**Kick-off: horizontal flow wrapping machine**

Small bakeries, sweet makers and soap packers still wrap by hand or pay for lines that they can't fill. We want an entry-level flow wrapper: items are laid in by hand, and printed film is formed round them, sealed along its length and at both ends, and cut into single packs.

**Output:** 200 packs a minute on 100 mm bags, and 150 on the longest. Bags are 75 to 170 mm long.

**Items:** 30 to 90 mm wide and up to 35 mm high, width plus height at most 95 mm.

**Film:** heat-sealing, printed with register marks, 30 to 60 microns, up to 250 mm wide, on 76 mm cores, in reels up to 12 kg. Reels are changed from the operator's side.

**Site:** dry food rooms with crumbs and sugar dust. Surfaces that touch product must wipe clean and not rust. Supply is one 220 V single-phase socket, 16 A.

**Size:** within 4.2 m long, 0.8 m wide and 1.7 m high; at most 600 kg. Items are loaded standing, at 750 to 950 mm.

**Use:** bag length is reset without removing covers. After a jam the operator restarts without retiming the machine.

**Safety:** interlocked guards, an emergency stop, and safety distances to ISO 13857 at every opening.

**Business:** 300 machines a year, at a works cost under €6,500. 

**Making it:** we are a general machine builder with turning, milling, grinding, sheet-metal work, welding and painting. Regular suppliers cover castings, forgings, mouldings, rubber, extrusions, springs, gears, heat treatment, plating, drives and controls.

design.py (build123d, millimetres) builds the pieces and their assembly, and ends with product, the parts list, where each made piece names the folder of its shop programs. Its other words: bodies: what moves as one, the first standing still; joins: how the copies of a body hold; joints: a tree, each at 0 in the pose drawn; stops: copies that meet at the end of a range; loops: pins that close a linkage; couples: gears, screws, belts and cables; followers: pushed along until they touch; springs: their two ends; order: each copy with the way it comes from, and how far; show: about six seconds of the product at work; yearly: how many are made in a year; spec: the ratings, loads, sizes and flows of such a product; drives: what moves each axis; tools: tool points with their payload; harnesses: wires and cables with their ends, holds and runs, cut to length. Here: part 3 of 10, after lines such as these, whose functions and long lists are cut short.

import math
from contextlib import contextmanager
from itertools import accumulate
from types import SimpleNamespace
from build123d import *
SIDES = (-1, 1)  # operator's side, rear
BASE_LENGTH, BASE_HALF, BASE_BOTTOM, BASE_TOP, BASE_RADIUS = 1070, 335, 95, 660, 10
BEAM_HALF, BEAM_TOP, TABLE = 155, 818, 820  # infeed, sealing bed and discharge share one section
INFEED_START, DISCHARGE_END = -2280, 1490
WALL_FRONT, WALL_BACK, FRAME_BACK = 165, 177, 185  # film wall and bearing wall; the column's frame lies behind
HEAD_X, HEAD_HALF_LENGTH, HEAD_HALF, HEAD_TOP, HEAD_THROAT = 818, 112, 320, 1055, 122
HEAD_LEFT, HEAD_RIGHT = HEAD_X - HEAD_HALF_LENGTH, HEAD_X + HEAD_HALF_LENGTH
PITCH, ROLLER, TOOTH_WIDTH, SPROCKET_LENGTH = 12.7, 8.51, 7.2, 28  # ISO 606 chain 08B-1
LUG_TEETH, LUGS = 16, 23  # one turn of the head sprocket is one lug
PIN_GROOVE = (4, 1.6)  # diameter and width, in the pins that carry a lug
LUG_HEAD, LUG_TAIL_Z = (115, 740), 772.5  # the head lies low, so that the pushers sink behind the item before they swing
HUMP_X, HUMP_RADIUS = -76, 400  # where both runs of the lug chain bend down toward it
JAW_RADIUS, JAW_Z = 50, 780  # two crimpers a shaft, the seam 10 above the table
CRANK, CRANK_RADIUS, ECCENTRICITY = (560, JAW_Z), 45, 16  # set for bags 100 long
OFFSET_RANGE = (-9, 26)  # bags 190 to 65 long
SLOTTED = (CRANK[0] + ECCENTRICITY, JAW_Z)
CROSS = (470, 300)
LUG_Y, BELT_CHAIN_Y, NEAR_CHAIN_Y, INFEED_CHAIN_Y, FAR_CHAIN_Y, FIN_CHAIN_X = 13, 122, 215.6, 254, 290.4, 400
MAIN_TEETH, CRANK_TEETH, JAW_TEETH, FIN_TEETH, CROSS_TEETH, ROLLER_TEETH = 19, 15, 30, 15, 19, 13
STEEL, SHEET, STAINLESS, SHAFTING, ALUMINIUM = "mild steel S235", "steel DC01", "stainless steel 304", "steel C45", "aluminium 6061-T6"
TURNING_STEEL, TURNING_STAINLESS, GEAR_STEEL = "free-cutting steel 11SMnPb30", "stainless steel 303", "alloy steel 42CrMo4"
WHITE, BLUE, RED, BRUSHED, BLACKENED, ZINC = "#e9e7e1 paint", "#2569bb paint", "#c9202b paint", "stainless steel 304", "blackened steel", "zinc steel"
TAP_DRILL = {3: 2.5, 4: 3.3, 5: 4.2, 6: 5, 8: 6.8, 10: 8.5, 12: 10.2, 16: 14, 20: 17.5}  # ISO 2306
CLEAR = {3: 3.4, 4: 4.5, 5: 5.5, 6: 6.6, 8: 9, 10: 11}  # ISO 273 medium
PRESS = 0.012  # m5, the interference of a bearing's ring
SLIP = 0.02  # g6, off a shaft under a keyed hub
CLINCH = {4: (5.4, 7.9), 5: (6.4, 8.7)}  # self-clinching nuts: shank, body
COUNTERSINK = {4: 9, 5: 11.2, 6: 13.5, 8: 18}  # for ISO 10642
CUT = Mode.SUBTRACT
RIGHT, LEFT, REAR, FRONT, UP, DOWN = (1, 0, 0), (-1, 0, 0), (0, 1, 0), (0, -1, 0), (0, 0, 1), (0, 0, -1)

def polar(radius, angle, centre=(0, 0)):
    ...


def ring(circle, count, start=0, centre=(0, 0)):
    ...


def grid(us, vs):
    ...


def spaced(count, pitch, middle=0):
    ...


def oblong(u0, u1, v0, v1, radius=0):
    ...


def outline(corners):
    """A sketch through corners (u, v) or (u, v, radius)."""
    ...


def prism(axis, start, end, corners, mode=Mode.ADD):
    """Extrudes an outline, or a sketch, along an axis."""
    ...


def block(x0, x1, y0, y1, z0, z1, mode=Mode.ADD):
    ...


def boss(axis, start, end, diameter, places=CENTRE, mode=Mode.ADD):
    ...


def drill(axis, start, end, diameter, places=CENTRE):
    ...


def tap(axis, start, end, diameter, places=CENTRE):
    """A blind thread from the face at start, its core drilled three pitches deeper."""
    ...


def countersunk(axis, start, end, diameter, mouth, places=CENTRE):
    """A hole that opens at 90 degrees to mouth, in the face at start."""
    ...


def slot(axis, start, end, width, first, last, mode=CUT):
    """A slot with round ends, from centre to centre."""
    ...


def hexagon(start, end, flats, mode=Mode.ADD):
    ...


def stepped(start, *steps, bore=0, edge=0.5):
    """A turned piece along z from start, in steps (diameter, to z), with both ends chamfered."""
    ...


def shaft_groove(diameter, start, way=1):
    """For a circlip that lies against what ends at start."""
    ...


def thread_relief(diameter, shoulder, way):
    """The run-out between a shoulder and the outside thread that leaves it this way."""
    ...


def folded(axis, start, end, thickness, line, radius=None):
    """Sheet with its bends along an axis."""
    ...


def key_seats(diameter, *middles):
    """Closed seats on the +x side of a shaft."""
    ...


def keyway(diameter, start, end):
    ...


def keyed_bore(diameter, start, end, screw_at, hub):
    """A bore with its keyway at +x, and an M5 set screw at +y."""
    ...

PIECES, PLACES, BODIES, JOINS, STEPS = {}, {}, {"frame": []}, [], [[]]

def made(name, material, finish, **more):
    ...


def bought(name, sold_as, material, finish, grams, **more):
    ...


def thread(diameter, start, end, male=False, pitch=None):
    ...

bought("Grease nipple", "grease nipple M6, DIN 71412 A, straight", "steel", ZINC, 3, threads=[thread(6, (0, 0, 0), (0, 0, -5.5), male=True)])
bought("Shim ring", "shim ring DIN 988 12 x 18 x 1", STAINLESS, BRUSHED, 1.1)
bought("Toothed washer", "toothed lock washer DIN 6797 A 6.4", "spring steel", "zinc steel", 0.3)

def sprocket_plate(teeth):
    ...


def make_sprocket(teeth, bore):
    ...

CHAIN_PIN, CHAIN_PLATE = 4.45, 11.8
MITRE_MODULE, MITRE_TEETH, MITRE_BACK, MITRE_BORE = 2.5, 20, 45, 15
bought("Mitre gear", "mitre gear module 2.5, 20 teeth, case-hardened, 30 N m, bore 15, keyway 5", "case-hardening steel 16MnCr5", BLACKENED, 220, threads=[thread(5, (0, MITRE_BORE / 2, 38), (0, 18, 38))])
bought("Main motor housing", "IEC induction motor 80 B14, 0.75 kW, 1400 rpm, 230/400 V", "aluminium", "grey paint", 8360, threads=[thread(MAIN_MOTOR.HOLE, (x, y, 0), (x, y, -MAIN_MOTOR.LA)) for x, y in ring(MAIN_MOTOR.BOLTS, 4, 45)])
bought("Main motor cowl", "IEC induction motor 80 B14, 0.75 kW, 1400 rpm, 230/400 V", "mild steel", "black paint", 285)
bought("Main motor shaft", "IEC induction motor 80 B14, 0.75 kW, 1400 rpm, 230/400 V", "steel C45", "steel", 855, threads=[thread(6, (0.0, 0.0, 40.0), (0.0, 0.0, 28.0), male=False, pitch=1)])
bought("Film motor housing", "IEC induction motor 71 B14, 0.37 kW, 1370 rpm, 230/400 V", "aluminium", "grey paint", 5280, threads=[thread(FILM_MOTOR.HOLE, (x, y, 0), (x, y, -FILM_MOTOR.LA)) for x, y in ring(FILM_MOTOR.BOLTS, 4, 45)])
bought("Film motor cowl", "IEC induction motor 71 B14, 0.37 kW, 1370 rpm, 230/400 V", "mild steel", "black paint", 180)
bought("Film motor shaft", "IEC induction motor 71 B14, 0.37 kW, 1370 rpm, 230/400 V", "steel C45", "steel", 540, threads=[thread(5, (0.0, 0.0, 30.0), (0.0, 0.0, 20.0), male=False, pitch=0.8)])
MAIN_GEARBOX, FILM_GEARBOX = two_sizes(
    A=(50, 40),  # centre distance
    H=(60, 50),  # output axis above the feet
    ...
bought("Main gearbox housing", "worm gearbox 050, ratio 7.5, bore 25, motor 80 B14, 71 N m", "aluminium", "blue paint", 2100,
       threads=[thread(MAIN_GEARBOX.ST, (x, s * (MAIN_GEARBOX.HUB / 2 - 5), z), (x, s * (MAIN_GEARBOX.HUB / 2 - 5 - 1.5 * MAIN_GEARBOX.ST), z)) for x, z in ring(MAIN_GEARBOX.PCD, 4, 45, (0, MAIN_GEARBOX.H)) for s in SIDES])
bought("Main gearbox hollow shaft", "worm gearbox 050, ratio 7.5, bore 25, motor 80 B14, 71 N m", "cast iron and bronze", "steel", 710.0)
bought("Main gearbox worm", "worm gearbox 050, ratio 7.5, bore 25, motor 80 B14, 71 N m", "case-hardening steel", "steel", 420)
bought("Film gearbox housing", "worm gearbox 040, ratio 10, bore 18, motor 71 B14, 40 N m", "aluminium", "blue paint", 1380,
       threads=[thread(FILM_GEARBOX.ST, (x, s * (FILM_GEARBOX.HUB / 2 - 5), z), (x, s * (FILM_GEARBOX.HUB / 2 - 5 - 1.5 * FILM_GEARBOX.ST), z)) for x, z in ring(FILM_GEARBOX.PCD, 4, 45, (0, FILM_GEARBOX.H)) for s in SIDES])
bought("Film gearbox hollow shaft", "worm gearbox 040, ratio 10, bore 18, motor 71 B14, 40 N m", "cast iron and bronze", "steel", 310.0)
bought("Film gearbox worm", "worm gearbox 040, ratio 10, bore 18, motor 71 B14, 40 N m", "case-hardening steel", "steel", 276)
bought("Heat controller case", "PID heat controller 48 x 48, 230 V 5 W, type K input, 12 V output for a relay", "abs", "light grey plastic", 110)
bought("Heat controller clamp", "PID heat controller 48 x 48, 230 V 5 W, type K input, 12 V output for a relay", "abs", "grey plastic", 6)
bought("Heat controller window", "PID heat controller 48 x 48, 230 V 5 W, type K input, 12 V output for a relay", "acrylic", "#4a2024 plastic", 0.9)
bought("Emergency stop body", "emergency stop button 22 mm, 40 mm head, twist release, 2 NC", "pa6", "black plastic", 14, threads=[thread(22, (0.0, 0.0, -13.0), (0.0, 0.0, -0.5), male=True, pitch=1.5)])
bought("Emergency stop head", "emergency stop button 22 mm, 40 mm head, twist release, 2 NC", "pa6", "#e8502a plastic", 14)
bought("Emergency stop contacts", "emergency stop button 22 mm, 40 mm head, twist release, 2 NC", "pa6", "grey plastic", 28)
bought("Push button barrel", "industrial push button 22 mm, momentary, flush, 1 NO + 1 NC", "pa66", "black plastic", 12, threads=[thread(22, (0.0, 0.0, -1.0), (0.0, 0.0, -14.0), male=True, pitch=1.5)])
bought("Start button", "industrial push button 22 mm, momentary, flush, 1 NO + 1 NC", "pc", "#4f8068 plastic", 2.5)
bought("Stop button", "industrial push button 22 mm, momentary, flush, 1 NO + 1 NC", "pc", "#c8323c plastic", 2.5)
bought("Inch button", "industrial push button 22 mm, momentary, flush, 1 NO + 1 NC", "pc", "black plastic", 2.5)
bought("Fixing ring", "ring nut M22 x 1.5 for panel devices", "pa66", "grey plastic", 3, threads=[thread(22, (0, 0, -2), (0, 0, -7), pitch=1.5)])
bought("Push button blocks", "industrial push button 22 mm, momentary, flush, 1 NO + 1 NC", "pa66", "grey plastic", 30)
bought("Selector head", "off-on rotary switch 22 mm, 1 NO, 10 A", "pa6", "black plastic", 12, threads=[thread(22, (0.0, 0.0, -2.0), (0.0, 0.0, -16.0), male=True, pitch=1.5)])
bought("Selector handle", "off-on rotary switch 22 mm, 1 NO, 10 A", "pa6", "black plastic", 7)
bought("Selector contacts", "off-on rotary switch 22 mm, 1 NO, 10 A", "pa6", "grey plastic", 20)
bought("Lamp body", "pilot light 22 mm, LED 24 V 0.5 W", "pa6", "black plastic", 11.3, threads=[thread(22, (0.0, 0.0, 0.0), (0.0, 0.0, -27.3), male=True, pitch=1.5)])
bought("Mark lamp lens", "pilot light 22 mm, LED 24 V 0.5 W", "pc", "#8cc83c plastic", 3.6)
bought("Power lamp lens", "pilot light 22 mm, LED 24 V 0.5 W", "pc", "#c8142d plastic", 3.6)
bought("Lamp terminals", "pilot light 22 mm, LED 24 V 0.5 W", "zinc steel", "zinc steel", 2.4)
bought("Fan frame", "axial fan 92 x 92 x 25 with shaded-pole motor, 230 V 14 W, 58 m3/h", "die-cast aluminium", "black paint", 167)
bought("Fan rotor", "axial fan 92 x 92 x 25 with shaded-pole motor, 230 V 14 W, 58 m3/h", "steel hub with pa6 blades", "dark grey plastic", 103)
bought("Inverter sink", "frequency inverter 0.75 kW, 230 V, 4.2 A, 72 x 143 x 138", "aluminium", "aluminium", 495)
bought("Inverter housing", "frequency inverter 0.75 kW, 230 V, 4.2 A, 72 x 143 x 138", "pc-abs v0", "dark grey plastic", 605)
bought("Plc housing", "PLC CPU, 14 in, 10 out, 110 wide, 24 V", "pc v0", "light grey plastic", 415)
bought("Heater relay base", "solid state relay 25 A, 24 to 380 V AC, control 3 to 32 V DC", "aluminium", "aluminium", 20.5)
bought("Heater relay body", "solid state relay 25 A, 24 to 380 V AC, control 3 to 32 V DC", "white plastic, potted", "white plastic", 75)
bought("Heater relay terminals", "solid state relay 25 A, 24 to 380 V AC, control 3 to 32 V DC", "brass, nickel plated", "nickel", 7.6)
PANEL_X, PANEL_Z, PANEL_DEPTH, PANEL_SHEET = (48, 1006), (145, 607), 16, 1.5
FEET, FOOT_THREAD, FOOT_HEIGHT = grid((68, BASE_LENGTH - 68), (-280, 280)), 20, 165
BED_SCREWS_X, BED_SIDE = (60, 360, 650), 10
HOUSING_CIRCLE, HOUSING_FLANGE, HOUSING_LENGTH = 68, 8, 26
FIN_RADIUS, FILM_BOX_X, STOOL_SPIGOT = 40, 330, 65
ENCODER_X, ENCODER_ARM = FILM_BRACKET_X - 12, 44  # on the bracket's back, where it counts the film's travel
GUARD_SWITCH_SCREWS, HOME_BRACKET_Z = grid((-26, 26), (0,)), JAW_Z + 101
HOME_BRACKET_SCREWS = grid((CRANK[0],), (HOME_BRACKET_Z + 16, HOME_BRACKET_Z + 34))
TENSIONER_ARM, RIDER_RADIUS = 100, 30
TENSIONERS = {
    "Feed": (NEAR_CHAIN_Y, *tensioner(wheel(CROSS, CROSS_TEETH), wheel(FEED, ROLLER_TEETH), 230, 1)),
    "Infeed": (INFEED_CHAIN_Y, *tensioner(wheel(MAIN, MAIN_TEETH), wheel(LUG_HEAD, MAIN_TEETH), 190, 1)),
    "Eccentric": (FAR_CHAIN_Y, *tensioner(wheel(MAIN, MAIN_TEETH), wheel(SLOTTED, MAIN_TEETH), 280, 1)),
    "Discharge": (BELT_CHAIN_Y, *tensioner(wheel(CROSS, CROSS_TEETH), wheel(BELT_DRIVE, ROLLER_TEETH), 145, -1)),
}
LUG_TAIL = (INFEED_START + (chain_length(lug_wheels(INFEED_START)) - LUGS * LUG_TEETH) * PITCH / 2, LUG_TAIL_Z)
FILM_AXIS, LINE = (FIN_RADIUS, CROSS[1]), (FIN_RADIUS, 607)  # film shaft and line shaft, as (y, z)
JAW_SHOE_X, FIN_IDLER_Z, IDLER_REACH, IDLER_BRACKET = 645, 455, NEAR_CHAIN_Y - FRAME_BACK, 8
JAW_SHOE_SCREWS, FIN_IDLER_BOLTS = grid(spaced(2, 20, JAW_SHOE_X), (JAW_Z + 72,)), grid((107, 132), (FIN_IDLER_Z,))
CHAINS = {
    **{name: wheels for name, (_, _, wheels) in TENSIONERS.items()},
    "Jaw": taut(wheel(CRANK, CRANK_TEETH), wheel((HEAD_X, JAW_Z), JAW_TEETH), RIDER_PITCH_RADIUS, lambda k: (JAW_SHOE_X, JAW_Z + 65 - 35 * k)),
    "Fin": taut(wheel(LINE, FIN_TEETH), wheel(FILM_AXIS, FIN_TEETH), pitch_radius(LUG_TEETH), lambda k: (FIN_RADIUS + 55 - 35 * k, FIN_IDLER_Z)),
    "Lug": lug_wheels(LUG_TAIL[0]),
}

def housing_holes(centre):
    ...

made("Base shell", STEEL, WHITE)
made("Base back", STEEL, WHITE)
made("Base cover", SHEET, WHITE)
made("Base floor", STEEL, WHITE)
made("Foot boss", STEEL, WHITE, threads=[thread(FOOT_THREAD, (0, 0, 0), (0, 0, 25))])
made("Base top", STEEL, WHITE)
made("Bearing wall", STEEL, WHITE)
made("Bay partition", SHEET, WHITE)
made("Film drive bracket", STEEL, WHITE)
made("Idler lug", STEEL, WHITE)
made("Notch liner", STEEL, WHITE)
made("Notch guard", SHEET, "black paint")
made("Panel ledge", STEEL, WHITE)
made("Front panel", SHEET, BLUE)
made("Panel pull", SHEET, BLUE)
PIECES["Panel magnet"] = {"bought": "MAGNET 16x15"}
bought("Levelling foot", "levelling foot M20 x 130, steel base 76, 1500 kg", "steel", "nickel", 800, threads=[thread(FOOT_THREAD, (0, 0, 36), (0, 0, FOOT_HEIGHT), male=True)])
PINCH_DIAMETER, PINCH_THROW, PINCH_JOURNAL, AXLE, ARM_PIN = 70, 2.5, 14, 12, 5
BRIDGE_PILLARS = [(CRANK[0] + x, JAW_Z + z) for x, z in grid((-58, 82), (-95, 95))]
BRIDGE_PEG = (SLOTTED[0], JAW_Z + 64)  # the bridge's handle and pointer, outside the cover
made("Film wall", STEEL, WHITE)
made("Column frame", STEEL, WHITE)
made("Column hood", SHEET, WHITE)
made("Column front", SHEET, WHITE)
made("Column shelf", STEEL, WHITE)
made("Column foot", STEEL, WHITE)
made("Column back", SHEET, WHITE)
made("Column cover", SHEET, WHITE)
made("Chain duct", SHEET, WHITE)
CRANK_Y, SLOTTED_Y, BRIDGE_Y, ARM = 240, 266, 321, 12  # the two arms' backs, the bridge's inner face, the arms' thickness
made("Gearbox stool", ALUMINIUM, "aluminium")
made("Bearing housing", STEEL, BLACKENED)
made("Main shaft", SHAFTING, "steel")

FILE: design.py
# A jam throws the lugs' clutch out at 10 N m and the jaws' at 18; each drops in again at the same angle, so that the timing is kept.
CLUTCH, CLUTCH_LENGTH = 60, 32
bought("Overload clutch", f"single-position ball-detent overload clutch 7 to 35 N m with sprocket 08B-1, {MAIN_TEETH} teeth, bore 25, keyway 8", SHAFTING, BLACKENED, 650, threads=[thread(5, (0, 12.5, 24), (0, 25, 24))])


def make_overload_clutch():
    with BuildPart() as clutch:
        sprocket_plate(MAIN_TEETH)
        stepped(0, (CLUTCH, 14), (CLUTCH - 4, 19), (CLUTCH - 10, CLUTCH_LENGTH - TOOTH_WIDTH / 2))  # ball cage, disc springs, adjusting nut
        keyed_bore(25, -TOOTH_WIDTH, CLUTCH_LENGTH, 24, CLUTCH)
    return clutch.part


made("Film shaft", SHAFTING, "steel")


def make_film_shaft():
    with BuildPart() as shaft:
        stepped(ENCODER_X - 46, (10 - SLIP, FILM_BOX_X - FILM_GEARBOX.HUB / 2 - 4), (22, FILM_BOX_X - FILM_GEARBOX.HUB / 2), (18 - SLIP, FIN_CHAIN_X - TOOTH_WIDTH / 2), (15 - SLIP, CROSS[0] - 21))
        key_seats(18, FILM_BOX_X)
        key_seats(15, FIN_CHAIN_X + 10, CROSS[0] - 34)
    return shaft.part


made("Film spacer", TURNING_STEEL, BLACKENED)


def make_film_spacer():
    """With the shaft's head it holds the shaft in the gearbox."""
    with BuildPart() as spacer:
        stepped(FILM_BOX_X + FILM_GEARBOX.HUB / 2 + 0.1, (28, FIN_CHAIN_X - TOOTH_WIDTH / 2), bore=FILM_GEARBOX.D)
        keyway(FILM_GEARBOX.D, FILM_BOX_X, FIN_CHAIN_X)
    return spacer.part


made("Cross shaft", SHAFTING, "steel")
CROSS_SEAT = (WALL_FRONT - HOUSING_LENGTH, WALL_BACK + HOUSING_LENGTH)


def make_cross_shaft():
    with BuildPart() as shaft:
        stepped(FIN_RADIUS + 21, (15 - SLIP, FIN_RADIUS + MITRE_BACK), (20 - SLIP, CROSS_SEAT[0]), (20 + PRESS, CROSS_SEAT[1]), (20 - SLIP, NEAR_CHAIN_Y + 25))
        for s, y in zip(SIDES, CROSS_SEAT):
            shaft_groove(20, y, s)
        key_seats(15, FIN_RADIUS + 34)
        key_seats(20, BELT_CHAIN_Y - 10, NEAR_CHAIN_Y + 10)
    return shaft.part


made("Eccentric shaft", SHAFTING, BLACKENED)
ARM_BORE, ECCENTRIC_SEAT = 15, (SPROCKET_LENGTH + 1, SPROCKET_LENGTH + 1 + HOUSING_LENGTH)


def make_eccentric_shaft():
    """From the back of its arm, into which it is pressed and pinned."""
    with BuildPart() as shaft:
        stepped(0.5 - ARM, (ARM_BORE + 0.03, 0), (25 - SLIP, ECCENTRIC_SEAT[0]), (20 + PRESS, ECCENTRIC_SEAT[1] + 3.5))
        shaft_groove(20, ECCENTRIC_SEAT[1])
        key_seats(25, SPROCKET_LENGTH - TOOTH_WIDTH / 2 - 10)
        arm_pin_hole()
    return shaft.part


def arm_pin_hole():
    drill("Y", -20, 20, ARM_PIN, [(0, -ARM / 2)])


PIECES["Arm pin"] = {"bought": f"ISO2338 {ARM_PIN}x30"}


def make_arm_pin():
    with BuildPart() as pin:
        stepped(0, (ARM_PIN, 30))
    return pin.part


made("Crank arm", SHAFTING, BLACKENED)
ROLLER_STUD, ROLLER_NUT = 6, 3


def make_crank_arm():
    with BuildPart() as arm:
        slot("Z", -ARM, 0, 36, (0, 0), (CRANK_RADIUS, 0), Mode.ADD)
        drill("Z", -ARM, 0, ARM_BORE)
        arm_pin_hole()
        drill("Z", -ARM, 0, ROLLER_STUD, [(CRANK_RADIUS, 0)])  # cam follower KR16
        drill("Z", -ROLLER_NUT, 0, 16, [(CRANK_RADIUS, 0)])
    return arm.part


made("Slotted arm", "case-hardening steel 16MnCr5", BLACKENED)
ARM_SLOT, SLOTTED_TIP, ARM_OVERRUN = 16.06, 87, 1
ARM_TRACK = [CRANK_RADIUS + s * (OFFSET_RANGE[1] + ARM_OVERRUN) for s in SIDES]  # the roller stays off the slot's ends


def make_slotted_arm():
    with BuildPart() as arm:
        prism("Z", -ARM, 0, [(-18, -18, 18), (SLOTTED_TIP, -18, 12), (SLOTTED_TIP, 18, 12), (-18, 18, 18)])
        drill("Z", -ARM, 0, ARM_BORE)
        arm_pin_hole()
        slot("Z", -ARM, 0, ARM_SLOT, *grid(ARM_TRACK, (0,)))
        drill("X", SLOTTED_TIP, CRANK_RADIUS, 6, [(0, -ARM / 2)])  # grease nipple
    return arm.part


bought("Crank roller", "needle bearing cam follower KR16, roller 16 x 11, stud M6", "bearing steel 100Cr6", "bright steel", 19, threads=[thread(ROLLER_STUD, (0, 0, -8), (0, 0, -16), male=True)])


def make_crank_roller():
    with BuildPart() as roller:
        stepped(-16, (ROLLER_STUD, 0), (12, 1.2), (16, 12.2))
        hexagon(9, 13, 4, CUT)
    return roller.part


made("Bridge pillar", TURNING_STEEL, ZINC, threads=[thread(8, (0, 0, 0), (0, 0, -8), male=True), thread(8, (0, 0, BRIDGE_Y - FRAME_BACK), (0, 0, BRIDGE_Y - FRAME_BACK - 16))])
PIECES["Column frame"]["threads"] = [thread(8, (x, WALL_BACK, z), (x, FRAME_BACK, z)) for x, z in BRIDGE_PILLARS]


def make_bridge_pillar():
    length = BRIDGE_Y - FRAME_BACK
    with BuildPart() as pillar:
        stepped(-8, (8, 0), (16, length))
        thread_relief(8, 0, -1)
        tap("Z", length, length - 16, 8)
        drill("X", -8, 8, 5, [(0, length - 30)])  # for a tommy bar
    return pillar.part


made("Eccentric bridge", STEEL, ZINC)


def make_eccentric_bridge():
    """Its slots set the offset, and so the jaws' speed while they seal."""
    with BuildPart() as bridge:
        prism("Y", BRIDGE_Y, BRIDGE_Y + 8, oblong(CRANK[0] - 81, CRANK[0] + 117, JAW_Z - 108, JAW_Z + 108, 12))
        for x, z in BRIDGE_PILLARS:
            slot("Y", BRIDGE_Y, BRIDGE_Y + 8, CLEAR[8], *[(x + ECCENTRICITY - offset, z) for offset in OFFSET_RANGE])
        drill("Y", BRIDGE_Y, BRIDGE_Y + 8, 30, [SLOTTED])
        drill("Y", BRIDGE_Y, BRIDGE_Y + 8, 6, housing_holes(SLOTTED))
        drill("Y", BRIDGE_Y, BRIDGE_Y + 8, 5, [BRIDGE_PEG])
    return bridge.part


TENSIONER, TENSIONER_FACE = "rubber-sprung chain tensioner, arm 100, 135 N, with rider for 08B-1", (52, 58)
bought("Chain tensioner", TENSIONER, "steel", "blue paint", 400, threads=[thread(8, (0, 0, 0), (0, 0, 20)), thread(10, *[(TENSIONER_ARM, 0, z) for z in TENSIONER_FACE])])


def make_chain_tensioner():
    with BuildPart() as part:
        stepped(0, (45, 8), (36, TENSIONER_FACE[0] + 1))
        slot("Z", *TENSIONER_FACE, 26, (0, 0), (TENSIONER_ARM, 0), Mode.ADD)
        drill("Z", 0, 20, 8)
        drill("Z", *TENSIONER_FACE, 10, [(TENSIONER_ARM, 0)])
    return part.part


def make_chain_rider(name):
    y = TENSIONERS[name][0]
    track = max(y - WALL_BACK, WALL_FRONT - y)
    with BuildPart() as rider:
        stepped(track - 8, (2 * RIDER_RADIUS, track + 8))
        boss("Z", min(track, TENSIONER_FACE[0]), max(track, TENSIONER_FACE[1]), 10)
    return rider.part


bought("Jaw chain tensioner", "sprung chain tensioner with arc shoe for 08B-1, 60 to 130 N, travel 20", "UHMW-PE", "#2f7d4f plastic", 120)


def make_jaw_chain_tensioner():
    """Its shoe stands at half its travel."""
    x, z, _ = CHAINS["Jaw"][1]
    y, top = spaced(2, 16, NEAR_CHAIN_Y), JAW_SHOE_SCREWS[0][1] + 10
    with BuildPart() as part:
        boss("Y", *y, 2 * RIDER_RADIUS, [(x, z)])
        block(x - 21, x + 21, *y, z - RIDER_RADIUS, z, Mode.INTERSECT)
        prism("Y", FRAME_BACK, FRAME_BACK + 42, oblong(x - 25, x + 25, top - 40, top, 3))
        drill("Y", FRAME_BACK, FRAME_BACK + 42, CLEAR[6], JAW_SHOE_SCREWS)
    return part.part


made("Idler bracket", STEEL, ZINC)


def make_idler_bracket():
    with BuildPart() as bracket:
        slot("Z", 0, IDLER_BRACKET, 34, (0, 0), (68, 0), Mode.ADD)
        slot("Z", 0, IDLER_BRACKET, CLEAR[8], (24, 0), (72, 0))
        countersunk("Z", 0, IDLER_BRACKET, CLEAR[8], COUNTERSINK[8])
    return bracket.part


made("Idler stud", SHAFTING, BLACKENED)


def make_idler_stud():
    with BuildPart() as stud:
        stepped(IDLER_BRACKET, (20, IDLER_REACH - 4.5), (15, IDLER_REACH + 8))
        shaft_groove(15, IDLER_REACH + 4.5)
        tap("Z", IDLER_BRACKET, IDLER_BRACKET + 14, 8)
    return stud.part


ENCODER = "hollow-shaft encoder 50, bore 10, 360 pulses, 24 V"
bought("Encoder case", ENCODER, "aluminium", "black paint", 130)
bought("Encoder hub", ENCODER, "stainless steel 303", BRUSHED, 50, threads=[thread(4, (5, 0, 42), (11, 0, 42))])


def make_encoder_case():
    """Its torque arm is screwed to the bracket, z = 0."""
    lug = [(ENCODER_ARM, 0)]
    with BuildPart() as case:
        stepped(7, (50, 37), edge=1)
        slot("Z", 7, 9, 16, (0, 0), *lug, Mode.ADD)
        boss("Z", 0, 9, 14, lug)
        drill("Z", 0, 9, CLEAR[8], lug)
        drill("Z", 0, 37, 16.1)
    return case.part


def make_encoder_hub():
    with BuildPart() as part:
        stepped(7, (16, 37.5), (22, 46), bore=10)
        drill("X", 0, 12, 4, [(0, 42)])
    return part.part


made("Home bracket", SHEET, ZINC)
HOME_SWITCH = (CRANK[0], CRANK_Y + 5)  # over the crank's path, as (x, y)


def make_home_bracket():
    with BuildPart() as bracket:
        folded("X", CRANK[0] - 12, CRANK[0] + 12, 3, [(FRAME_BACK, HOME_BRACKET_Z + 44), (FRAME_BACK, HOME_BRACKET_Z), (HOME_SWITCH[1] + 13, HOME_BRACKET_Z)])
        drill("Z", HOME_BRACKET_Z, HOME_BRACKET_Z + 3, 12.5, [HOME_SWITCH])
        drill("Y", FRAME_BACK, FRAME_BACK + 3, CLEAR[6], HOME_BRACKET_SCREWS)
    return bracket.part


PROXIMITY = "inductive proximity switch M12 x 1, range 4, 24 V NPN, with two nuts"
bought("Home switch", PROXIMITY, "brass", "nickel", 28, threads=[thread(12, (0, 0, 0), (0, 0, 45), male=True, pitch=1)])
bought("Home switch nut", PROXIMITY, "brass", "nickel", 4, threads=[thread(12, (0, 0, 0), (0, 0, 4), pitch=1)])


def make_home_switch():
    with BuildPart() as switch:
        stepped(0, (12, 45), (10.5, 50))
    return switch.part


def make_home_switch_nut():
    with BuildPart() as nut:
        hexagon(0, 4, 17)
        drill("Z", 0, 4, 12)
    return nut.part


GUARD_SWITCH = "coded magnetic guard switch 68 x 22 x 13, 2 contacts, 24 V"
bought("Guard switch", GUARD_SWITCH, "pa6", "red plastic", 45)
bought("Guard switch target", "coded magnet 68 x 22 x 13 for a guard switch", "pa6", "red plastic", 40)


def make_guard_switch():
    with BuildPart() as switch:
        prism("Z", 0, 13, oblong(-34, 34, -11, 11, 3))
        drill("Z", 0, 13, CLEAR[4], GUARD_SWITCH_SCREWS)
        drill("Z", 4, 13, 8, GUARD_SWITCH_SCREWS)
    return switch.part


# ---------------------------------------------------------------- Infeed
INFEED_SHEET, INFEED_FLANGE = 3, 25
INFEED_INSIDE = BEAM_HALF - INFEED_SHEET
RIBS_X, RIB_BOLTS_Z, RIB, RIB_TOP = [-2055 + 505 * k for k in range(4)], (700, 767), 15, 785
END_PLATE_X, END_SCREWS_Z = INFEED_START + 13, (680, 795)
FISH_BOLTS = grid((-13, 15), (699, 760))
LEG_X, LEG, LEG_WALL, LEG_Z, LEG_BOLTS_Z = -1945, 50, 12, (90, 750), (686, 732)
STAND_FEET = [(LEG_X, s * 132) for s in SIDES]
TRACK_SLOT, TRACK_SCREWS_X, TRACK_SCREW_Y = 6, spaced(5, 490, -1040), 140
DECK_X, DECK_TOP, DECK_SHEET, TRAY_SHEET, DECK_FRONT, DECK_REAR, CHANNEL_HALF = (-2140, -35), 841, 2, 1, -200, 160, 24
DECK_SCREWS, DECK_FOOT, WIDTH_RANGE = grid((-2100, -478), (85,)), (-110, 45), (-11, 30)  # each side moves so far: items 20 to 100 wide
DECK_GAP = DECK_TOP - DECK_SHEET - TABLE
HOOD_X, HOOD_HALF, HOOD_TOP, HOOD_SCREWS = (-2256, -2070), 152, 876, grid((-2235, -2165), (-140, 140))
RAIL_BAR, RAIL_SEATS, RAIL_LEDGE = 12, (768, 703), 16  # a square bar under each run's rail, its seats in the ribs, and their depth
RAIL_Y = (LUG_Y - RAIL_BAR / 2, LUG_Y + RAIL_BAR / 2)
FORK_WEB_X, FORK_HALF, TAKE_UP = INFEED_START + 74, 56, [(LUG_Y + s * 29, LUG_TAIL_Z) for s in SIDES]  # 48 of take-up is left
DECK_RESTS = grid(spaced(5, 420, -1020), (TRACK_SCREW_Y,))  # feet on the beam's edges, which the decks slide on
TRAY_SCREWS = grid([-2250 + 740 * k for k in range(4)], (-138, 138))
PUSHER_LINKS = range(1, LUGS * LUG_TEETH, LUG_TEETH)


def infeed_side(s):
    outer, lip = s * BEAM_HALF, s * (BEAM_HALF - INFEED_FLANGE)
    with BuildPart() as side:
        folded("X", INFEED_START, 0, INFEED_SHEET, [(lip, BASE_TOP), (outer, BASE_TOP), (outer, BEAM_TOP), (lip, BEAM_TOP)][::s], 4)
        drill("Y", outer, lip, CLEAR[8], grid(RIBS_X, RIB_BOLTS_Z) + FISH_BOLTS[:2] + grid((LEG_X,), LEG_BOLTS_Z))
        drill("Y", outer, lip, CLEAR[6], grid((END_PLATE_X,), END_SCREWS_Z))
        drill("Z", BEAM_TOP - INFEED_SHEET, BEAM_TOP, CLINCH[5][0], grid(TRACK_SCREWS_X, (s * TRACK_SCREW_Y,)))
        drill("Z", BEAM_TOP - INFEED_SHEET, BEAM_TOP, CLEAR[5], HOOD_SCREWS + [(x, s * y) for x, y in DECK_RESTS])
        drill("Z", BASE_TOP, BASE_TOP + INFEED_SHEET, CLINCH[5][0], TRAY_SCREWS)
    return side.part


made("Infeed side front", STAINLESS, BRUSHED)
made("Infeed side rear", STAINLESS, BRUSHED)


def make_infeed_side_front():
    return infeed_side(-1)


def make_infeed_side_rear():
    return infeed_side(1)


made("Crumb tray", STAINLESS, BRUSHED)


def make_crumb_tray():
    """Shuts the beam under the returning pushers, and comes off for cleaning."""
    with BuildPart() as part:
        prism("Z", BASE_TOP - TRAY_SHEET, BASE_TOP, oblong(INFEED_START + 4, -4, -146, 146, 3))
        drill("Z", BASE_TOP - TRAY_SHEET, BASE_TOP, CLEAR[5], TRAY_SCREWS)
    return part.part


made("Infeed rib", ALUMINIUM, "aluminium")


def chain_way(bottom, roof):
    """A rib's corners round the returning pushers, with the ledge for their rail."""
    return [(-30, bottom), (-30, roof, 8), (36, roof, 8), (36, RAIL_SEATS[1], 8), (RAIL_Y[0], RAIL_SEATS[1]), (RAIL_Y[0], bottom)]


def make_infeed_rib():
    """It carries the chain's rails, the upper one between two ears that bear the track plates."""
    ear, (roof, bottom) = BEAM_HALF - INFEED_FLANGE - 4, (z - RAIL_LEDGE for z in RAIL_SEATS)
    half = [(INFEED_INSIDE, bottom), (INFEED_INSIDE, RIB_TOP), (ear, RIB_TOP, 3), (ear, BEAM_TOP, 3), (36, BEAM_TOP, 3), (36, RAIL_SEATS[0], 8)]
    with BuildPart() as rib:
        prism("X", -RIB / 2, RIB / 2, chain_way(bottom, roof) + [(s * y, *rest) for s in (1, -1) for y, *rest in half[::s]])
        for s in SIDES:
            tap("Y", s * INFEED_INSIDE, s * (INFEED_INSIDE - 19), 8, grid((0,), RIB_BOLTS_Z))
        drill("Z", bottom, RAIL_SEATS[0], CLEAR[5], [(0, LUG_Y)])
    return rib.part


made("Tail plate", ALUMINIUM, "aluminium")


def make_tail_plate():
    with BuildPart() as plate:
        prism("X", -RIB / 2, RIB / 2, oblong(-INFEED_INSIDE, INFEED_INSIDE, BASE_TOP + 3.5, BEAM_TOP - 3.5, 5))
        for s in SIDES:
            tap("Y", s * INFEED_INSIDE, s * (INFEED_INSIDE - 16), 6, grid((0,), END_SCREWS_Z))
        drill("X", -RIB, RIB, 8.2, TAKE_UP)  # close, since the bolts guide the fork
    return plate.part


made("Tail fork", STEEL, ZINC, threads=[thread(8, (FORK_WEB_X - 5, y, z), (FORK_WEB_X, y, z)) for y, z in TAKE_UP])


def make_tail_fork():
    x, z = LUG_TAIL
    with BuildPart() as fork:
        folded("Z", z - 18, z + 18, 5, [(x + 18, LUG_Y + FORK_HALF + 5), (FORK_WEB_X - 5, LUG_Y + FORK_HALF + 5), (FORK_WEB_X - 5, LUG_Y - FORK_HALF - 5), (x + 18, LUG_Y - FORK_HALF - 5)])
        drill("Y", -BEAM_HALF, BEAM_HALF, CLEAR[8], [LUG_TAIL])
        drill("X", FORK_WEB_X - 5, FORK_WEB_X, 8, TAKE_UP)
    return fork.part


made("Tail axle", SHAFTING, BLACKENED)


def make_tail_axle():
    with BuildPart() as axle:
        stepped(-FORK_HALF, (15, 4.5), (20, FORK_HALF))
        for s in SIDES:
            tap("Z", s * FORK_HALF, s * (FORK_HALF - 14), 8)
        shaft_groove(15, -4.5, -1)
    return axle.part


bought("Idler sprocket", "idler sprocket 08B-1, 16 teeth, seat for bearing 6002", SHAFTING, BLACKENED, 120)


def make_idler_sprocket():
    with BuildPart() as wheel:
        add(make_sprocket(LUG_TEETH, 15))
        block(-40, 40, -40, 40, 4.5, SPROCKET_LENGTH, CUT)
        drill("Z", -10, 10, 32 - PRESS)
    return wheel.part


made("Chain rail", "UHMW-PE", "white plastic")
RAIL_START, RAIL_RAMP, RAIL_SHOULDER, RAIL_RIDGE = -2075, 45, 18, 20.5
RAIL_LENGTH, RAIL_GAP = 492, 2.5  # each run is laid in short lengths, whose scarfed joints leave room to grow

RAIL_SHIFTS, RAIL_HOLES = [k * (RAIL_LENGTH + RAIL_GAP) for k in range(4)], grid(spaced(2, 200, RAIL_START + RAIL_LENGTH / 2), (LUG_Y,))
RAIL_SCREWS, NOSE_SCREWS = [(x + shift, y) for shift in RAIL_SHIFTS for x, y in RAIL_HOLES], grid((HUMP_X + 12, HUMP_X + 44), (LUG_Y,))
RAIL_END = FISH_BOLTS[2][0] + RIB / 2


def rail_section():
    """The chain's rollers run on its ridge."""
    half = [(RAIL_BAR / 2, 0), (RAIL_BAR / 2, RAIL_SHOULDER), (3.5, RAIL_SHOULDER), (2.75, RAIL_RIDGE)]
    return [(s * y, z) for s in (1, -1) for y, z in half[::s]]


def make_chain_rail():
    """z = 0 is the top of its bar."""
    end, lean = RAIL_START + RAIL_LENGTH, RAIL_RIDGE * math.tan(math.radians(RAIL_RAMP))
    with BuildPart() as rail:
        prism("X", RAIL_START, end + lean, [(LUG_Y + y, z) for y, z in rail_section()])
        prism("Y", *RAIL_Y, [(RAIL_START, 0), (RAIL_START + lean, RAIL_RIDGE), (RAIL_START, RAIL_RIDGE)], CUT)
        prism("Y", *RAIL_Y, [(end, 0), (end + lean, 0), (end + lean, RAIL_RIDGE)], CUT)
        tap("Z", 0, 14.5, 5, RAIL_HOLES)
    return rail.part


made("Rail nose", "UHMW-PE", "white plastic")


def make_rail_nose():
    """The hump; the chain's plates slide on it."""
    radius, high = HUMP_RADIUS - 6, 19
    with BuildPart() as nose:
        block(HUMP_X, RAIL_END, *RAIL_Y, 0, high)
        boss("Y", *RAIL_Y, 2 * radius, [(HUMP_X, high - radius)], Mode.INTERSECT)
        drill("Z", 0, high, 5, NOSE_SCREWS)
    return nose.part


made("Rail bar", STAINLESS, BRUSHED)


def make_rail_bar():
    with BuildPart() as bar:
        block(RAIL_START, RAIL_END, *RAIL_Y, -RAIL_BAR, 0)
        drill("Z", -RAIL_BAR, 0, CLEAR[5], RAIL_SCREWS + NOSE_SCREWS)
        drill("Z", -RAIL_BAR, 0, 5, grid(RIBS_X, (LUG_Y,)))
    return bar.part


made("Pusher", "acetal (POM)", "white plastic")
PUSHER, PUSHER_WEB, PUSHER_GATE = 8, 3, (0, -5.5, 0)


def make_pusher():
    """Moulded, with the parting line at z = 0: a web, the face that pushes, and a boss round each pin."""
    pins, web, side, draft, root = [(s * PITCH / 2, 0) for s in SIDES], PUSHER_WEB / 2, PUSHER / 2, 0.05, 0.8
    with BuildPart() as pusher:
        for s in SIDES:
            extrude(outline([(-12, -5.5, 3), (12, -5.5, 3), (12, 44, 1), (4, 44, 2), (-1, 9, 4), (-12, 6, 3)]), s * side, taper=1)
            for axis, wall in (("Y", 9.4), ("X", 6.5)):
                prism(axis, -20, 50, [(-20, s * web), (wall - draft, s * web, root), (wall, s * side), (-20, s * side)], CUT)
        half = [(5.3, 0), (5.3, web), (4.4, web, root), (4.4 - draft, side), (0, side)]
        for x, _ in pins:
            revolve(Pos(x, 0, 0) * (Plane.XZ * outline(half + [(r, -z, *rest) for r, z, *rest in half[:0:-1]])), Axis((x, 0, 0), UP))
        drill("Z", -side, side, PIN_GROOVE[0] + 0.2, pins)  # a bead snaps into the groove of each extended pin
        for s in SIDES:
            drill("Z", s * (PIN_GROOVE[1] / 2 - 0.1), s * side, CHAIN_PIN, pins)
    return pusher.part


made("Track plate", STAINLESS, BRUSHED)


def make_track_plate():
    with BuildPart() as track:
        block(INFEED_START, 0, TRACK_SLOT, BEAM_HALF, -1, 1)
        drill("Z", -1, 1, CLEAR[5], grid(TRACK_SCREWS_X, (TRACK_SCREW_Y,)) + HOOD_SCREWS + DECK_RESTS)
        drill("Z", -1, 1, CLINCH[5][0], DECK_SCREWS)
    return track.part


def deck_slots(s):
    for x, y in DECK_SCREWS:
        slot("Z", DECK_TOP - DECK_SHEET, DECK_TOP, CLEAR[5], *[(x, s * (y - shift)) for shift in WIDTH_RANGE])
    drill("Z", DECK_TOP - DECK_SHEET, DECK_TOP, CLEAR[5], [(DECK_FOOT[0], s * DECK_FOOT[1])])


made("Deck front", STAINLESS, BRUSHED)


def make_deck_front():
    """Its inner edge is the side guide."""
    with BuildPart() as deck:
        folded("X", *DECK_X, DECK_SHEET, [(-CHANNEL_HALF, TABLE + 0.5), (-CHANNEL_HALF, DECK_TOP), (DECK_FRONT, DECK_TOP), (DECK_FRONT, DECK_TOP - 33)])
        block(DECK_X[1] - 40, DECK_X[1], DECK_FRONT, DECK_FRONT + 2.5 * DECK_SHEET, 0, DECK_TOP, CUT)
        deck_slots(-1)
    return deck.part


made("Deck rear", STAINLESS, BRUSHED)


def make_deck_rear():
    with BuildPart() as deck:
        folded("X", *DECK_X, DECK_SHEET, [(DECK_REAR - DECK_SHEET, DECK_TOP + 21), (DECK_REAR - DECK_SHEET, DECK_TOP), (CHANNEL_HALF, DECK_TOP), (CHANNEL_HALF, TABLE + 0.5)])
        prism("Y", DECK_REAR - 5, DECK_REAR, [(DECK_X[0], TABLE), (-2000, TABLE), (-2000, DECK_TOP + 8), (-1980, DECK_TOP + 21), (DECK_X[0], DECK_TOP + 21)], CUT)
        deck_slots(1)
    return deck.part


made("Deck spacer", TURNING_STAINLESS, BRUSHED)


def make_deck_spacer():
    with BuildPart() as spacer:
        stepped(0, (16, DECK_GAP), bore=CLEAR[5])
    return spacer.part


made("Deck foot", TURNING_STAINLESS, BRUSHED)


def make_deck_foot():
    """It is screwed to the deck or to the table, and the other slides on it when the deck is reset."""
    with BuildPart() as foot:
        stepped(0, (16, DECK_GAP), bore=5)
    return foot.part


made("Tail hood", SHEET, RED)
HOOD_SECTION = [(HOOD_HALF, TABLE), (HOOD_HALF, HOOD_TOP - 26), (HOOD_HALF - 40, HOOD_TOP), (40 - HOOD_HALF, HOOD_TOP), (-HOOD_HALF, HOOD_TOP - 26), (-HOOD_HALF, TABLE)]


def make_tail_hood():
    with BuildPart() as hood:
        folded("X", *HOOD_X, PANEL_SHEET, [(HOOD_HALF - 20, TABLE), *HOOD_SECTION, (20 - HOOD_HALF, TABLE)])
        block(DECK_X[0] - 2, HOOD_X[1], -BEAM_HALF, BEAM_HALF, TABLE, DECK_TOP + 1, CUT)  # over the decks
        drill("Z", TABLE, TABLE + 2, CLINCH[5][0], HOOD_SCREWS)
    return hood.part


made("Tail hood end", SHEET, RED)


def make_tail_hood_end():
    with BuildPart() as end:
        prism("X", HOOD_X[0] - PANEL_SHEET, HOOD_X[0], [(y, z, 3) for y, z in HOOD_SECTION])
    return end.part


made("Tail hood mouth", SHEET, RED)


def make_tail_hood_mouth():
    x = (HOOD_X[1], HOOD_X[1] + PANEL_SHEET)
    with BuildPart() as mouth:
        prism("X", *x, [(y, max(z, DECK_TOP + 1), 3) for y, z in HOOD_SECTION])
        prism("X", *x, oblong(-CHANNEL_HALF - 2, CHANNEL_HALF + 2, TABLE, DECK_TOP + 18, 3), CUT)  # the pushers come out here
    return mouth.part


made("Fishplate", STEEL, ZINC)


def make_fishplate():
    """z = 0 is the beam's outer face, x = 0 the middle of the bolts' height."""
    with BuildPart() as plate:
        block(-45, 45, -30, 0, INFEED_SHEET, BED_SIDE + 10)
        block(-45, 45, 0, 26, BED_SIDE, BED_SIDE + 10)
        drill("Z", 0, 30, 8, [(z - FISH_Z, x) for x, z in FISH_BOLTS])
        countersunk("Z", BED_SIDE, BED_SIDE + 10, CLEAR[8], COUNTERSINK[8], [(z - FISH_Z, x) for x, z in BED_RIB_SCREWS])
    return plate.part


FISH_Z, BED_RIB_X = (FISH_BOLTS[0][1] + FISH_BOLTS[1][1]) / 2, FISH_BOLTS[2][0]
BED_RIB_SCREWS = grid((BED_RIB_X,), spaced(2, 22, FISH_Z))


made("Stand leg", STEEL, WHITE)


def make_stand_leg():
    half, (bottom, top) = LEG / 2, LEG_Z
    with BuildPart() as leg:
        prism("Y", BEAM_HALF, BEAM_HALF + LEG_WALL, [(-half, bottom), (half, bottom), (half, top - 28, 10), (half - 15, top, 8), (15 - half, top, 8), (-half, top - 28, 10)])
        drill("Y", BEAM_HALF, BEAM_HALF + LEG_WALL, CLEAR[8], grid((0,), LEG_BOLTS_Z))
    return leg.part


CROSSBAR_TOP = LEG_Z[0] + 20
made("Stand crossbar", STEEL, WHITE, threads=[thread(FOOT_THREAD, (x, y, LEG_Z[0]), (x, y, CROSSBAR_TOP)) for x, y in STAND_FEET])


def make_stand_crossbar():
    with BuildPart() as bar:
        block(LEG_X - LEG / 2, LEG_X + LEG / 2, -BEAM_HALF, BEAM_HALF, LEG_Z[0], CROSSBAR_TOP)
        drill("Z", 0, CROSSBAR_TOP, FOOT_THREAD, STAND_FEET)
    return bar.part


made("Lug shaft", SHAFTING, "steel")
PHASE_FLANGE, PHASE_RIM, PHASE_BORE = 36, 8, 15
PHASE_ENDS, PHASE_KEYS = spaced(2, TOOTH_WIDTH + 2 * PHASE_FLANGE, INFEED_CHAIN_Y), spaced(2, 25, INFEED_CHAIN_Y)


def make_lug_shaft():
    """Bright bar between the two bearings, which its shoulders bear on."""
    shoulder, end = BED_INSIDE - HOUSING_LENGTH, PHASE_ENDS[1] - 1
    with BuildPart() as shaft:
        stepped(-shoulder - 14, (20 + PRESS, -shoulder), (25, shoulder), (20 + PRESS, shoulder + 14), (20 - SLIP, PHASE_ENDS[0]), (PHASE_BORE - SLIP, end))
        key_seats(25, LUG_Y + 10)
        key_seats(PHASE_BORE, *PHASE_KEYS)
        tap("Z", end, end - 12, 8)
    return shaft.part


made("Phase flange", TURNING_STEEL, BLACKENED)
bought("Phase sprocket", f"plate sprocket 08B-1, {MAIN_TEETH} teeth, bore {PHASE_BORE}", SHAFTING, BLACKENED, 230)


def make_phase_flange():
    """The screw in the lug shaft's end clamps the sprocket between two of these. Slackened, it lets the pushers be timed to the knife."""
    with BuildPart() as flange:
        stepped(0, (60, PHASE_RIM), (32, PHASE_FLANGE), bore=PHASE_BORE)
        drill("Z", 0, 0.5, 44)  # it grips by its rim
        keyway(PHASE_BORE, 0, PHASE_FLANGE)
    return flange.part


def make_phase_sprocket():
    with BuildPart() as wheel:
        sprocket_plate(MAIN_TEETH)
        drill("Z", -TOOTH_WIDTH, TOOTH_WIDTH, PHASE_BORE)
    return wheel.part


# ---------------------------------------------------------------- Sealing bed and fin sealer
BED_INSIDE, BED_SEAM, BED_END = BEAM_HALF - BED_SIDE, 406, HEAD_X - 46
STATIONS = {"pulling": 254, "sealing": 481}  # x of the wheel pairs
NIP_KNOBS = {"pulling": (238, 751), "sealing": (465, 740)}
ARM_PIVOT, LEVER_PIVOT, LEVER_Y, LEVER_Z, LEVER_SWING, CAM_THROW, LEVER_ROD = 55, 110, -89, 748, 36, 6, 10  # the pivots from the wheel along x
CAM, CAM_PAST, CAM_FACE = 48, 10, -21.5  # opened, the cam lies past its dead centre, and the spring keeps the lever on its stop
CAM_CENTRE = polar(CAM_THROW, 90 + CAM_PAST - LEVER_SWING)
ARM_PIVOT_Y = -18  # near the line of the nip, so that the gears part without turning
FIN_PLATE_Z, FIN_BLOCK_TOP, FIN_WHEEL_Z, FIN_FACE = (678, 688), 764, 800, 15  # a face of 15 gives a fin of 20
FIN_GEAR_Z, FIN_MODULE, JAW_MODULE, BACKLASH = 676, 2, 4, 0.1
LINE_HANGERS_X, BED_EYE = (192, 545), (370, 20)  # the eye is M10, at the bed's centre of mass
FIN_HANGERS_X, FIN_HANGER_SCREWS_Z = (274, 672), (703, 762)
BED_DECK_SCREWS = ((20, 210, 392), (420, 690))
GUIDE_X, GUIDE_SCREWS_X, GUIDE_SCREW_Y = (270, 700), (346, 624), 82
VEE_HALF, VEE_X, FIN_SLOT = 95, (50, 130), 1.5  # the folding decks' opening, where its edges close, and half the slot that is left
TONGUE, TONGUE_SCREWS = 6, grid((BED_RIB_X,), (62, 84))
NIP_BLOCK_SCREWS = grid((LUG_Y + 2,), (749, 761))
DECK_PILLARS = [(x, s * y) for x, y in ((205, 14), (BED_SEAM, 14), (680, 32)) for s in SIDES]
FIN_BLOCK_SCREWS = grid((-20, 20), (-16, 16))
HEATER_SCREWS = [(-24, 0), (24, 0)]
NIP_SEAT_Y, NIP_CUP_Y, NIP_KNOB_Y, NIP_TRAVEL = -58, -94, -172, 3


def bed_side_holes(s):
    drill("Y", s * BEAM_HALF, s * BED_INSIDE, CLEAR[8], FISH_BOLTS[2:] + grid(FIN_HANGERS_X, FIN_HANGER_SCREWS_Z))
    tap("Z", BASE_TOP, BASE_TOP + 12, 6, grid(BED_SCREWS_X, (s * (BEAM_HALF - BED_SIDE / 2),)))
    tap("Z", BEAM_TOP, BEAM_TOP - 10, 4, grid(sum(BED_DECK_SCREWS, ()), (s * (BEAM_HALF - BED_SIDE / 2),)))


made("Bed side front", STAINLESS, BRUSHED)


def make_bed_side_front():
    swing = math.radians(LEVER_SWING)
    reach = (BEAM_HALF + LEVER_Y) * math.tan(swing) + LEVER_ROD / 2 / math.cos(swing)  # the slot's ends stop the lever
    with BuildPart() as side:
        block(1, HEAD_LEFT + 1, -BEAM_HALF, -BED_INSIDE, BASE_TOP, BEAM_TOP)
        bed_side_holes(-1)
        for diameter, depth in ((6, 6.5), (TAP_DRILL[6], 8)):  # blind, so that the front stays plain
            drill("Y", -BED_INSIDE, -BED_INSIDE - depth, diameter, housing_holes(LUG_HEAD))
        drill("Y", -BEAM_HALF, 0, 10, list(NIP_KNOBS.values()))
        for x in STATIONS.values():
            slot("Y", -BEAM_HALF, 0, 15, (x + LEVER_PIVOT - reach + 7.5, LEVER_Z), (x + LEVER_PIVOT + reach - 7.5, LEVER_Z))
    return side.part


made("Bed side rear", STAINLESS, BRUSHED)


def make_bed_side_rear():
    with BuildPart() as side:
        block(1, HEAD_LEFT + 1, BED_INSIDE, BEAM_HALF, BASE_TOP, BEAM_TOP)
        bed_side_holes(1)
        drill("Y", 0, BEAM_HALF, 6, housing_holes(LUG_HEAD))
        drill("Y", 0, BEAM_HALF, 26, [LUG_HEAD])
    return side.part


made("Folding deck", STAINLESS, BRUSHED)


def make_folding_deck():
    """The two halves' vee leads the film's edges down into the fin slot."""
    with BuildPart() as deck:
        prism("Z", -1, 1, [(1, VEE_HALF), (VEE_X[0], VEE_HALF, 4), (VEE_X[1], FIN_SLOT, 20), (BED_SEAM, FIN_SLOT), (BED_SEAM, BEAM_HALF), (1, BEAM_HALF)])
        drill("Z", -1, 1, CLEAR[4], grid(BED_DECK_SCREWS[0], (BEAM_HALF - BED_SIDE / 2,)))
        drill("Z", -1, 1, CLINCH[5][0], [(GUIDE_SCREWS_X[0], GUIDE_SCREW_Y)])
    return deck.part


made("Former tongue", STAINLESS, BRUSHED)


def make_former_tongue():
    """A pair carries the item into the tube; the film's edges close under their prongs."""
    root, wide, tip = 35, 14, VEE_X[1] - 9
    with BuildPart() as tongue:
        prism("Z", -TONGUE / 2, TONGUE / 2, [(1, TRACK_SLOT), (tip, TRACK_SLOT, 1), (tip - 7, wide, 3), (root, wide, 8), (root, VEE_HALF - 0.5, 4), (1, VEE_HALF - 0.5)])
        drill("Z", -TONGUE, TONGUE, CLEAR[5], TONGUE_SCREWS)
    return tongue.part


made("Bed rib", STEEL, ZINC)


def make_bed_rib():
    """Between the fishplates; it bears the tongues and the ends of the rail bars."""
    x, inside, top, bottom, seat = spaced(2, RIB, BED_RIB_X), BED_INSIDE - 10, TABLE - TONGUE, RAIL_SEATS[1] - 12, RAIL_SEATS[0]
    half = [(70, bottom, 5), (inside - 10, FISH_Z - 21, 5), (inside, FISH_Z - 21), (inside, FISH_Z + 21), (inside - 10, FISH_Z + 21, 5), (VEE_HALF, top, 3), (26, top, 3), (26, seat + 4, 4)]
    with BuildPart() as rib:
        prism("X", *x, chain_way(bottom, seat - 26) + [(s * y, *rest) for s in (1, -1) for y, *rest in half[::s]])
        block(*x, RAIL_Y[0] - 0.3, RAIL_Y[1] + 0.3, seat, top, CUT)
        for s in SIDES:
            tap("Y", s * inside, s * (inside - 12), 8, BED_RIB_SCREWS)
            tap("Z", top, top - 10, 5, [(u, s * v) for u, v in TONGUE_SCREWS])
        drill("X", *x, CLEAR[5], NIP_BLOCK_SCREWS)
    return rib.part


made("Nip block", ALUMINIUM, "aluminium")


def make_nip_block():
    """It fills the wedges where the lug chain runs on and off its head sprocket."""
    y, (x, z) = spaced(2, 20, NIP_BLOCK_SCREWS[0][0]), LUG_HEAD
    with BuildPart() as part:
        prism("Y", *y, [(RAIL_END, z - 3), (x, z - 24), (x, z + 24), (RAIL_END, z + 44)])
        drill("Y", *y, 76, [LUG_HEAD])
        tap("X", RAIL_END, RAIL_END + 12, 5, NIP_BLOCK_SCREWS)
    return part.part


DECK_PILLAR = BEAM_TOP - FIN_PLATE_Z[1]
made("Deck pillar", TURNING_STEEL, ZINC, threads=[thread(8, (0, 0, 0), (0, 0, -9), male=True)])


def make_deck_pillar():
    """It props a deck beside the fin slot."""
    with BuildPart() as pillar:
        stepped(-9, (8, 0), (16, DECK_PILLAR))
        thread_relief(8, 0, -1)
        drill("X", -8, 8, 5, [(0, DECK_PILLAR - 10)])  # for a tommy bar
    return pillar.part


made("Sealing deck", STAINLESS, BRUSHED)


def make_sealing_deck():
    with BuildPart() as deck:
        prism("Z", -1, 1, [(BED_SEAM + 0.5, FIN_SLOT), (BED_END, FIN_SLOT), (BED_END, 110, 3), (HEAD_LEFT - 1, 110, 3), (HEAD_LEFT - 1, BEAM_HALF), (BED_SEAM + 0.5, BEAM_HALF)])
        drill("Z", -1, 1, CLEAR[4], grid(BED_DECK_SCREWS[1], (BEAM_HALF - BED_SIDE / 2,)))
        drill("Z", -1, 1, CLINCH[5][0], [(GUIDE_SCREWS_X[1], GUIDE_SCREW_Y)])
    return deck.part


made("Folding lip", STAINLESS, BRUSHED)


def make_folding_lip():
    """Spot welded under the rear deck; its slanted edge ploughs the fin flat."""
    start, end = 530, 670
    with BuildPart() as lip:
        folded("X", start, end, 1, [(45, BEAM_TOP), (22, BEAM_TOP), (14, BEAM_TOP - 2), (-22, BEAM_TOP - 2)])
        prism("Z", 0, BEAM_TOP, [(start, 8), (end - 30, -22), (start, -22)], CUT)
    return lip.part


made("Pack guide", STAINLESS, BRUSHED)


def make_pack_guide():
    half = (GUIDE_X[1] - GUIDE_X[0]) / 2
    with BuildPart() as guide:
        folded("X", -half, half, TRAY_SHEET, [(CHANNEL_HALF + 3, 12), (CHANNEL_HALF + 3, 0), (105, 0)])
        for s in SIDES:
            x = s * (GUIDE_SCREWS_X[1] - GUIDE_SCREWS_X[0]) / 2
            slot("Z", 0, 2, CLEAR[5], *[(x, GUIDE_SCREW_Y - shift) for shift in WIDTH_RANGE])
    return guide.part


bought("Thumb screw", "knurled thumb screw 22, M5 x 8", "pa6", "black plastic", 7, threads=[thread(5, (0, 0, 0), (0, 0, -8), male=True)])


def make_thumb_screw():
    with BuildPart() as knob:
        stepped(-8, (5, 0), (12, 6), (22, 15))
        drill("Z", 6, 15, 2, ring(23, 16))
    return knob.part


made("Fin plate", STEEL, ZINC, threads=[thread(8, *[(x, y, z) for z in FIN_PLATE_Z]) for x, y in DECK_PILLARS])


def make_fin_plate():
    with BuildPart() as plate:
        prism("Z", *FIN_PLATE_Z, oblong(180, 690, 0.5 - BED_INSIDE, BED_INSIDE - 0.5, 6))
        drill("Z", *FIN_PLATE_Z, CLEAR[6], grid(FIN_HANGERS_X, [s * (BED_INSIDE - 22) for s in SIDES]) + grid(LINE_HANGERS_X, [LINE[0] + s * 18 for s in SIDES]))
        drill("Z", *FIN_PLATE_Z, 13, [FIN_LEADS, FIN_PROBE_WAY])
        drill("Z", *FIN_PLATE_Z, 3, [(JUNCTION_X, FIN_LEADS[1] + y) for _, y in JUNCTION_SCREWS])
        drill("Z", *FIN_PLATE_Z, 5, list(FIN_CLIP_SCREWS))
        drill("Z", *FIN_PLATE_Z, 10, [BED_EYE])
        drill("Z", *FIN_PLATE_Z, 8, DECK_PILLARS)
        for x in STATIONS.values():
            drill("Z", *FIN_PLATE_Z, 26, [(x, s * FIN_RADIUS) for s in SIDES])
            drill("Z", *FIN_PLATE_Z, 6, [(x + u, FIN_RADIUS + v) for u, v in FIN_BLOCK_SCREWS])
            drill("Z", *FIN_PLATE_Z, CLEAR[8], [(x + ARM_PIVOT, ARM_PIVOT_Y), (x + LEVER_PIVOT, LEVER_Y)])
    return plate.part


made("Fin hanger", STEEL, ZINC)


def make_fin_hanger():
    """It stands on the fin plate, with y = 0 on the bed's side."""
    with BuildPart() as hanger:
        block(-10, 10, 0, 30, 0, 86)
        tap("Y", 0, 12, 8, [(0, z - FIN_PLATE_Z[1]) for z in FIN_HANGER_SCREWS_Z])
        tap("Z", 0, 12, 6, [(0, 22)])
    return hanger.part


FIN_BLOCK_HEIGHT, FIN_CLIP_Z, PIVOT_BORE, FIN_BORE, ARM_PLAY = FIN_BLOCK_TOP - FIN_PLATE_Z[1], FIN_PLATE_Z[1] + 1, 16, 15, 0.1
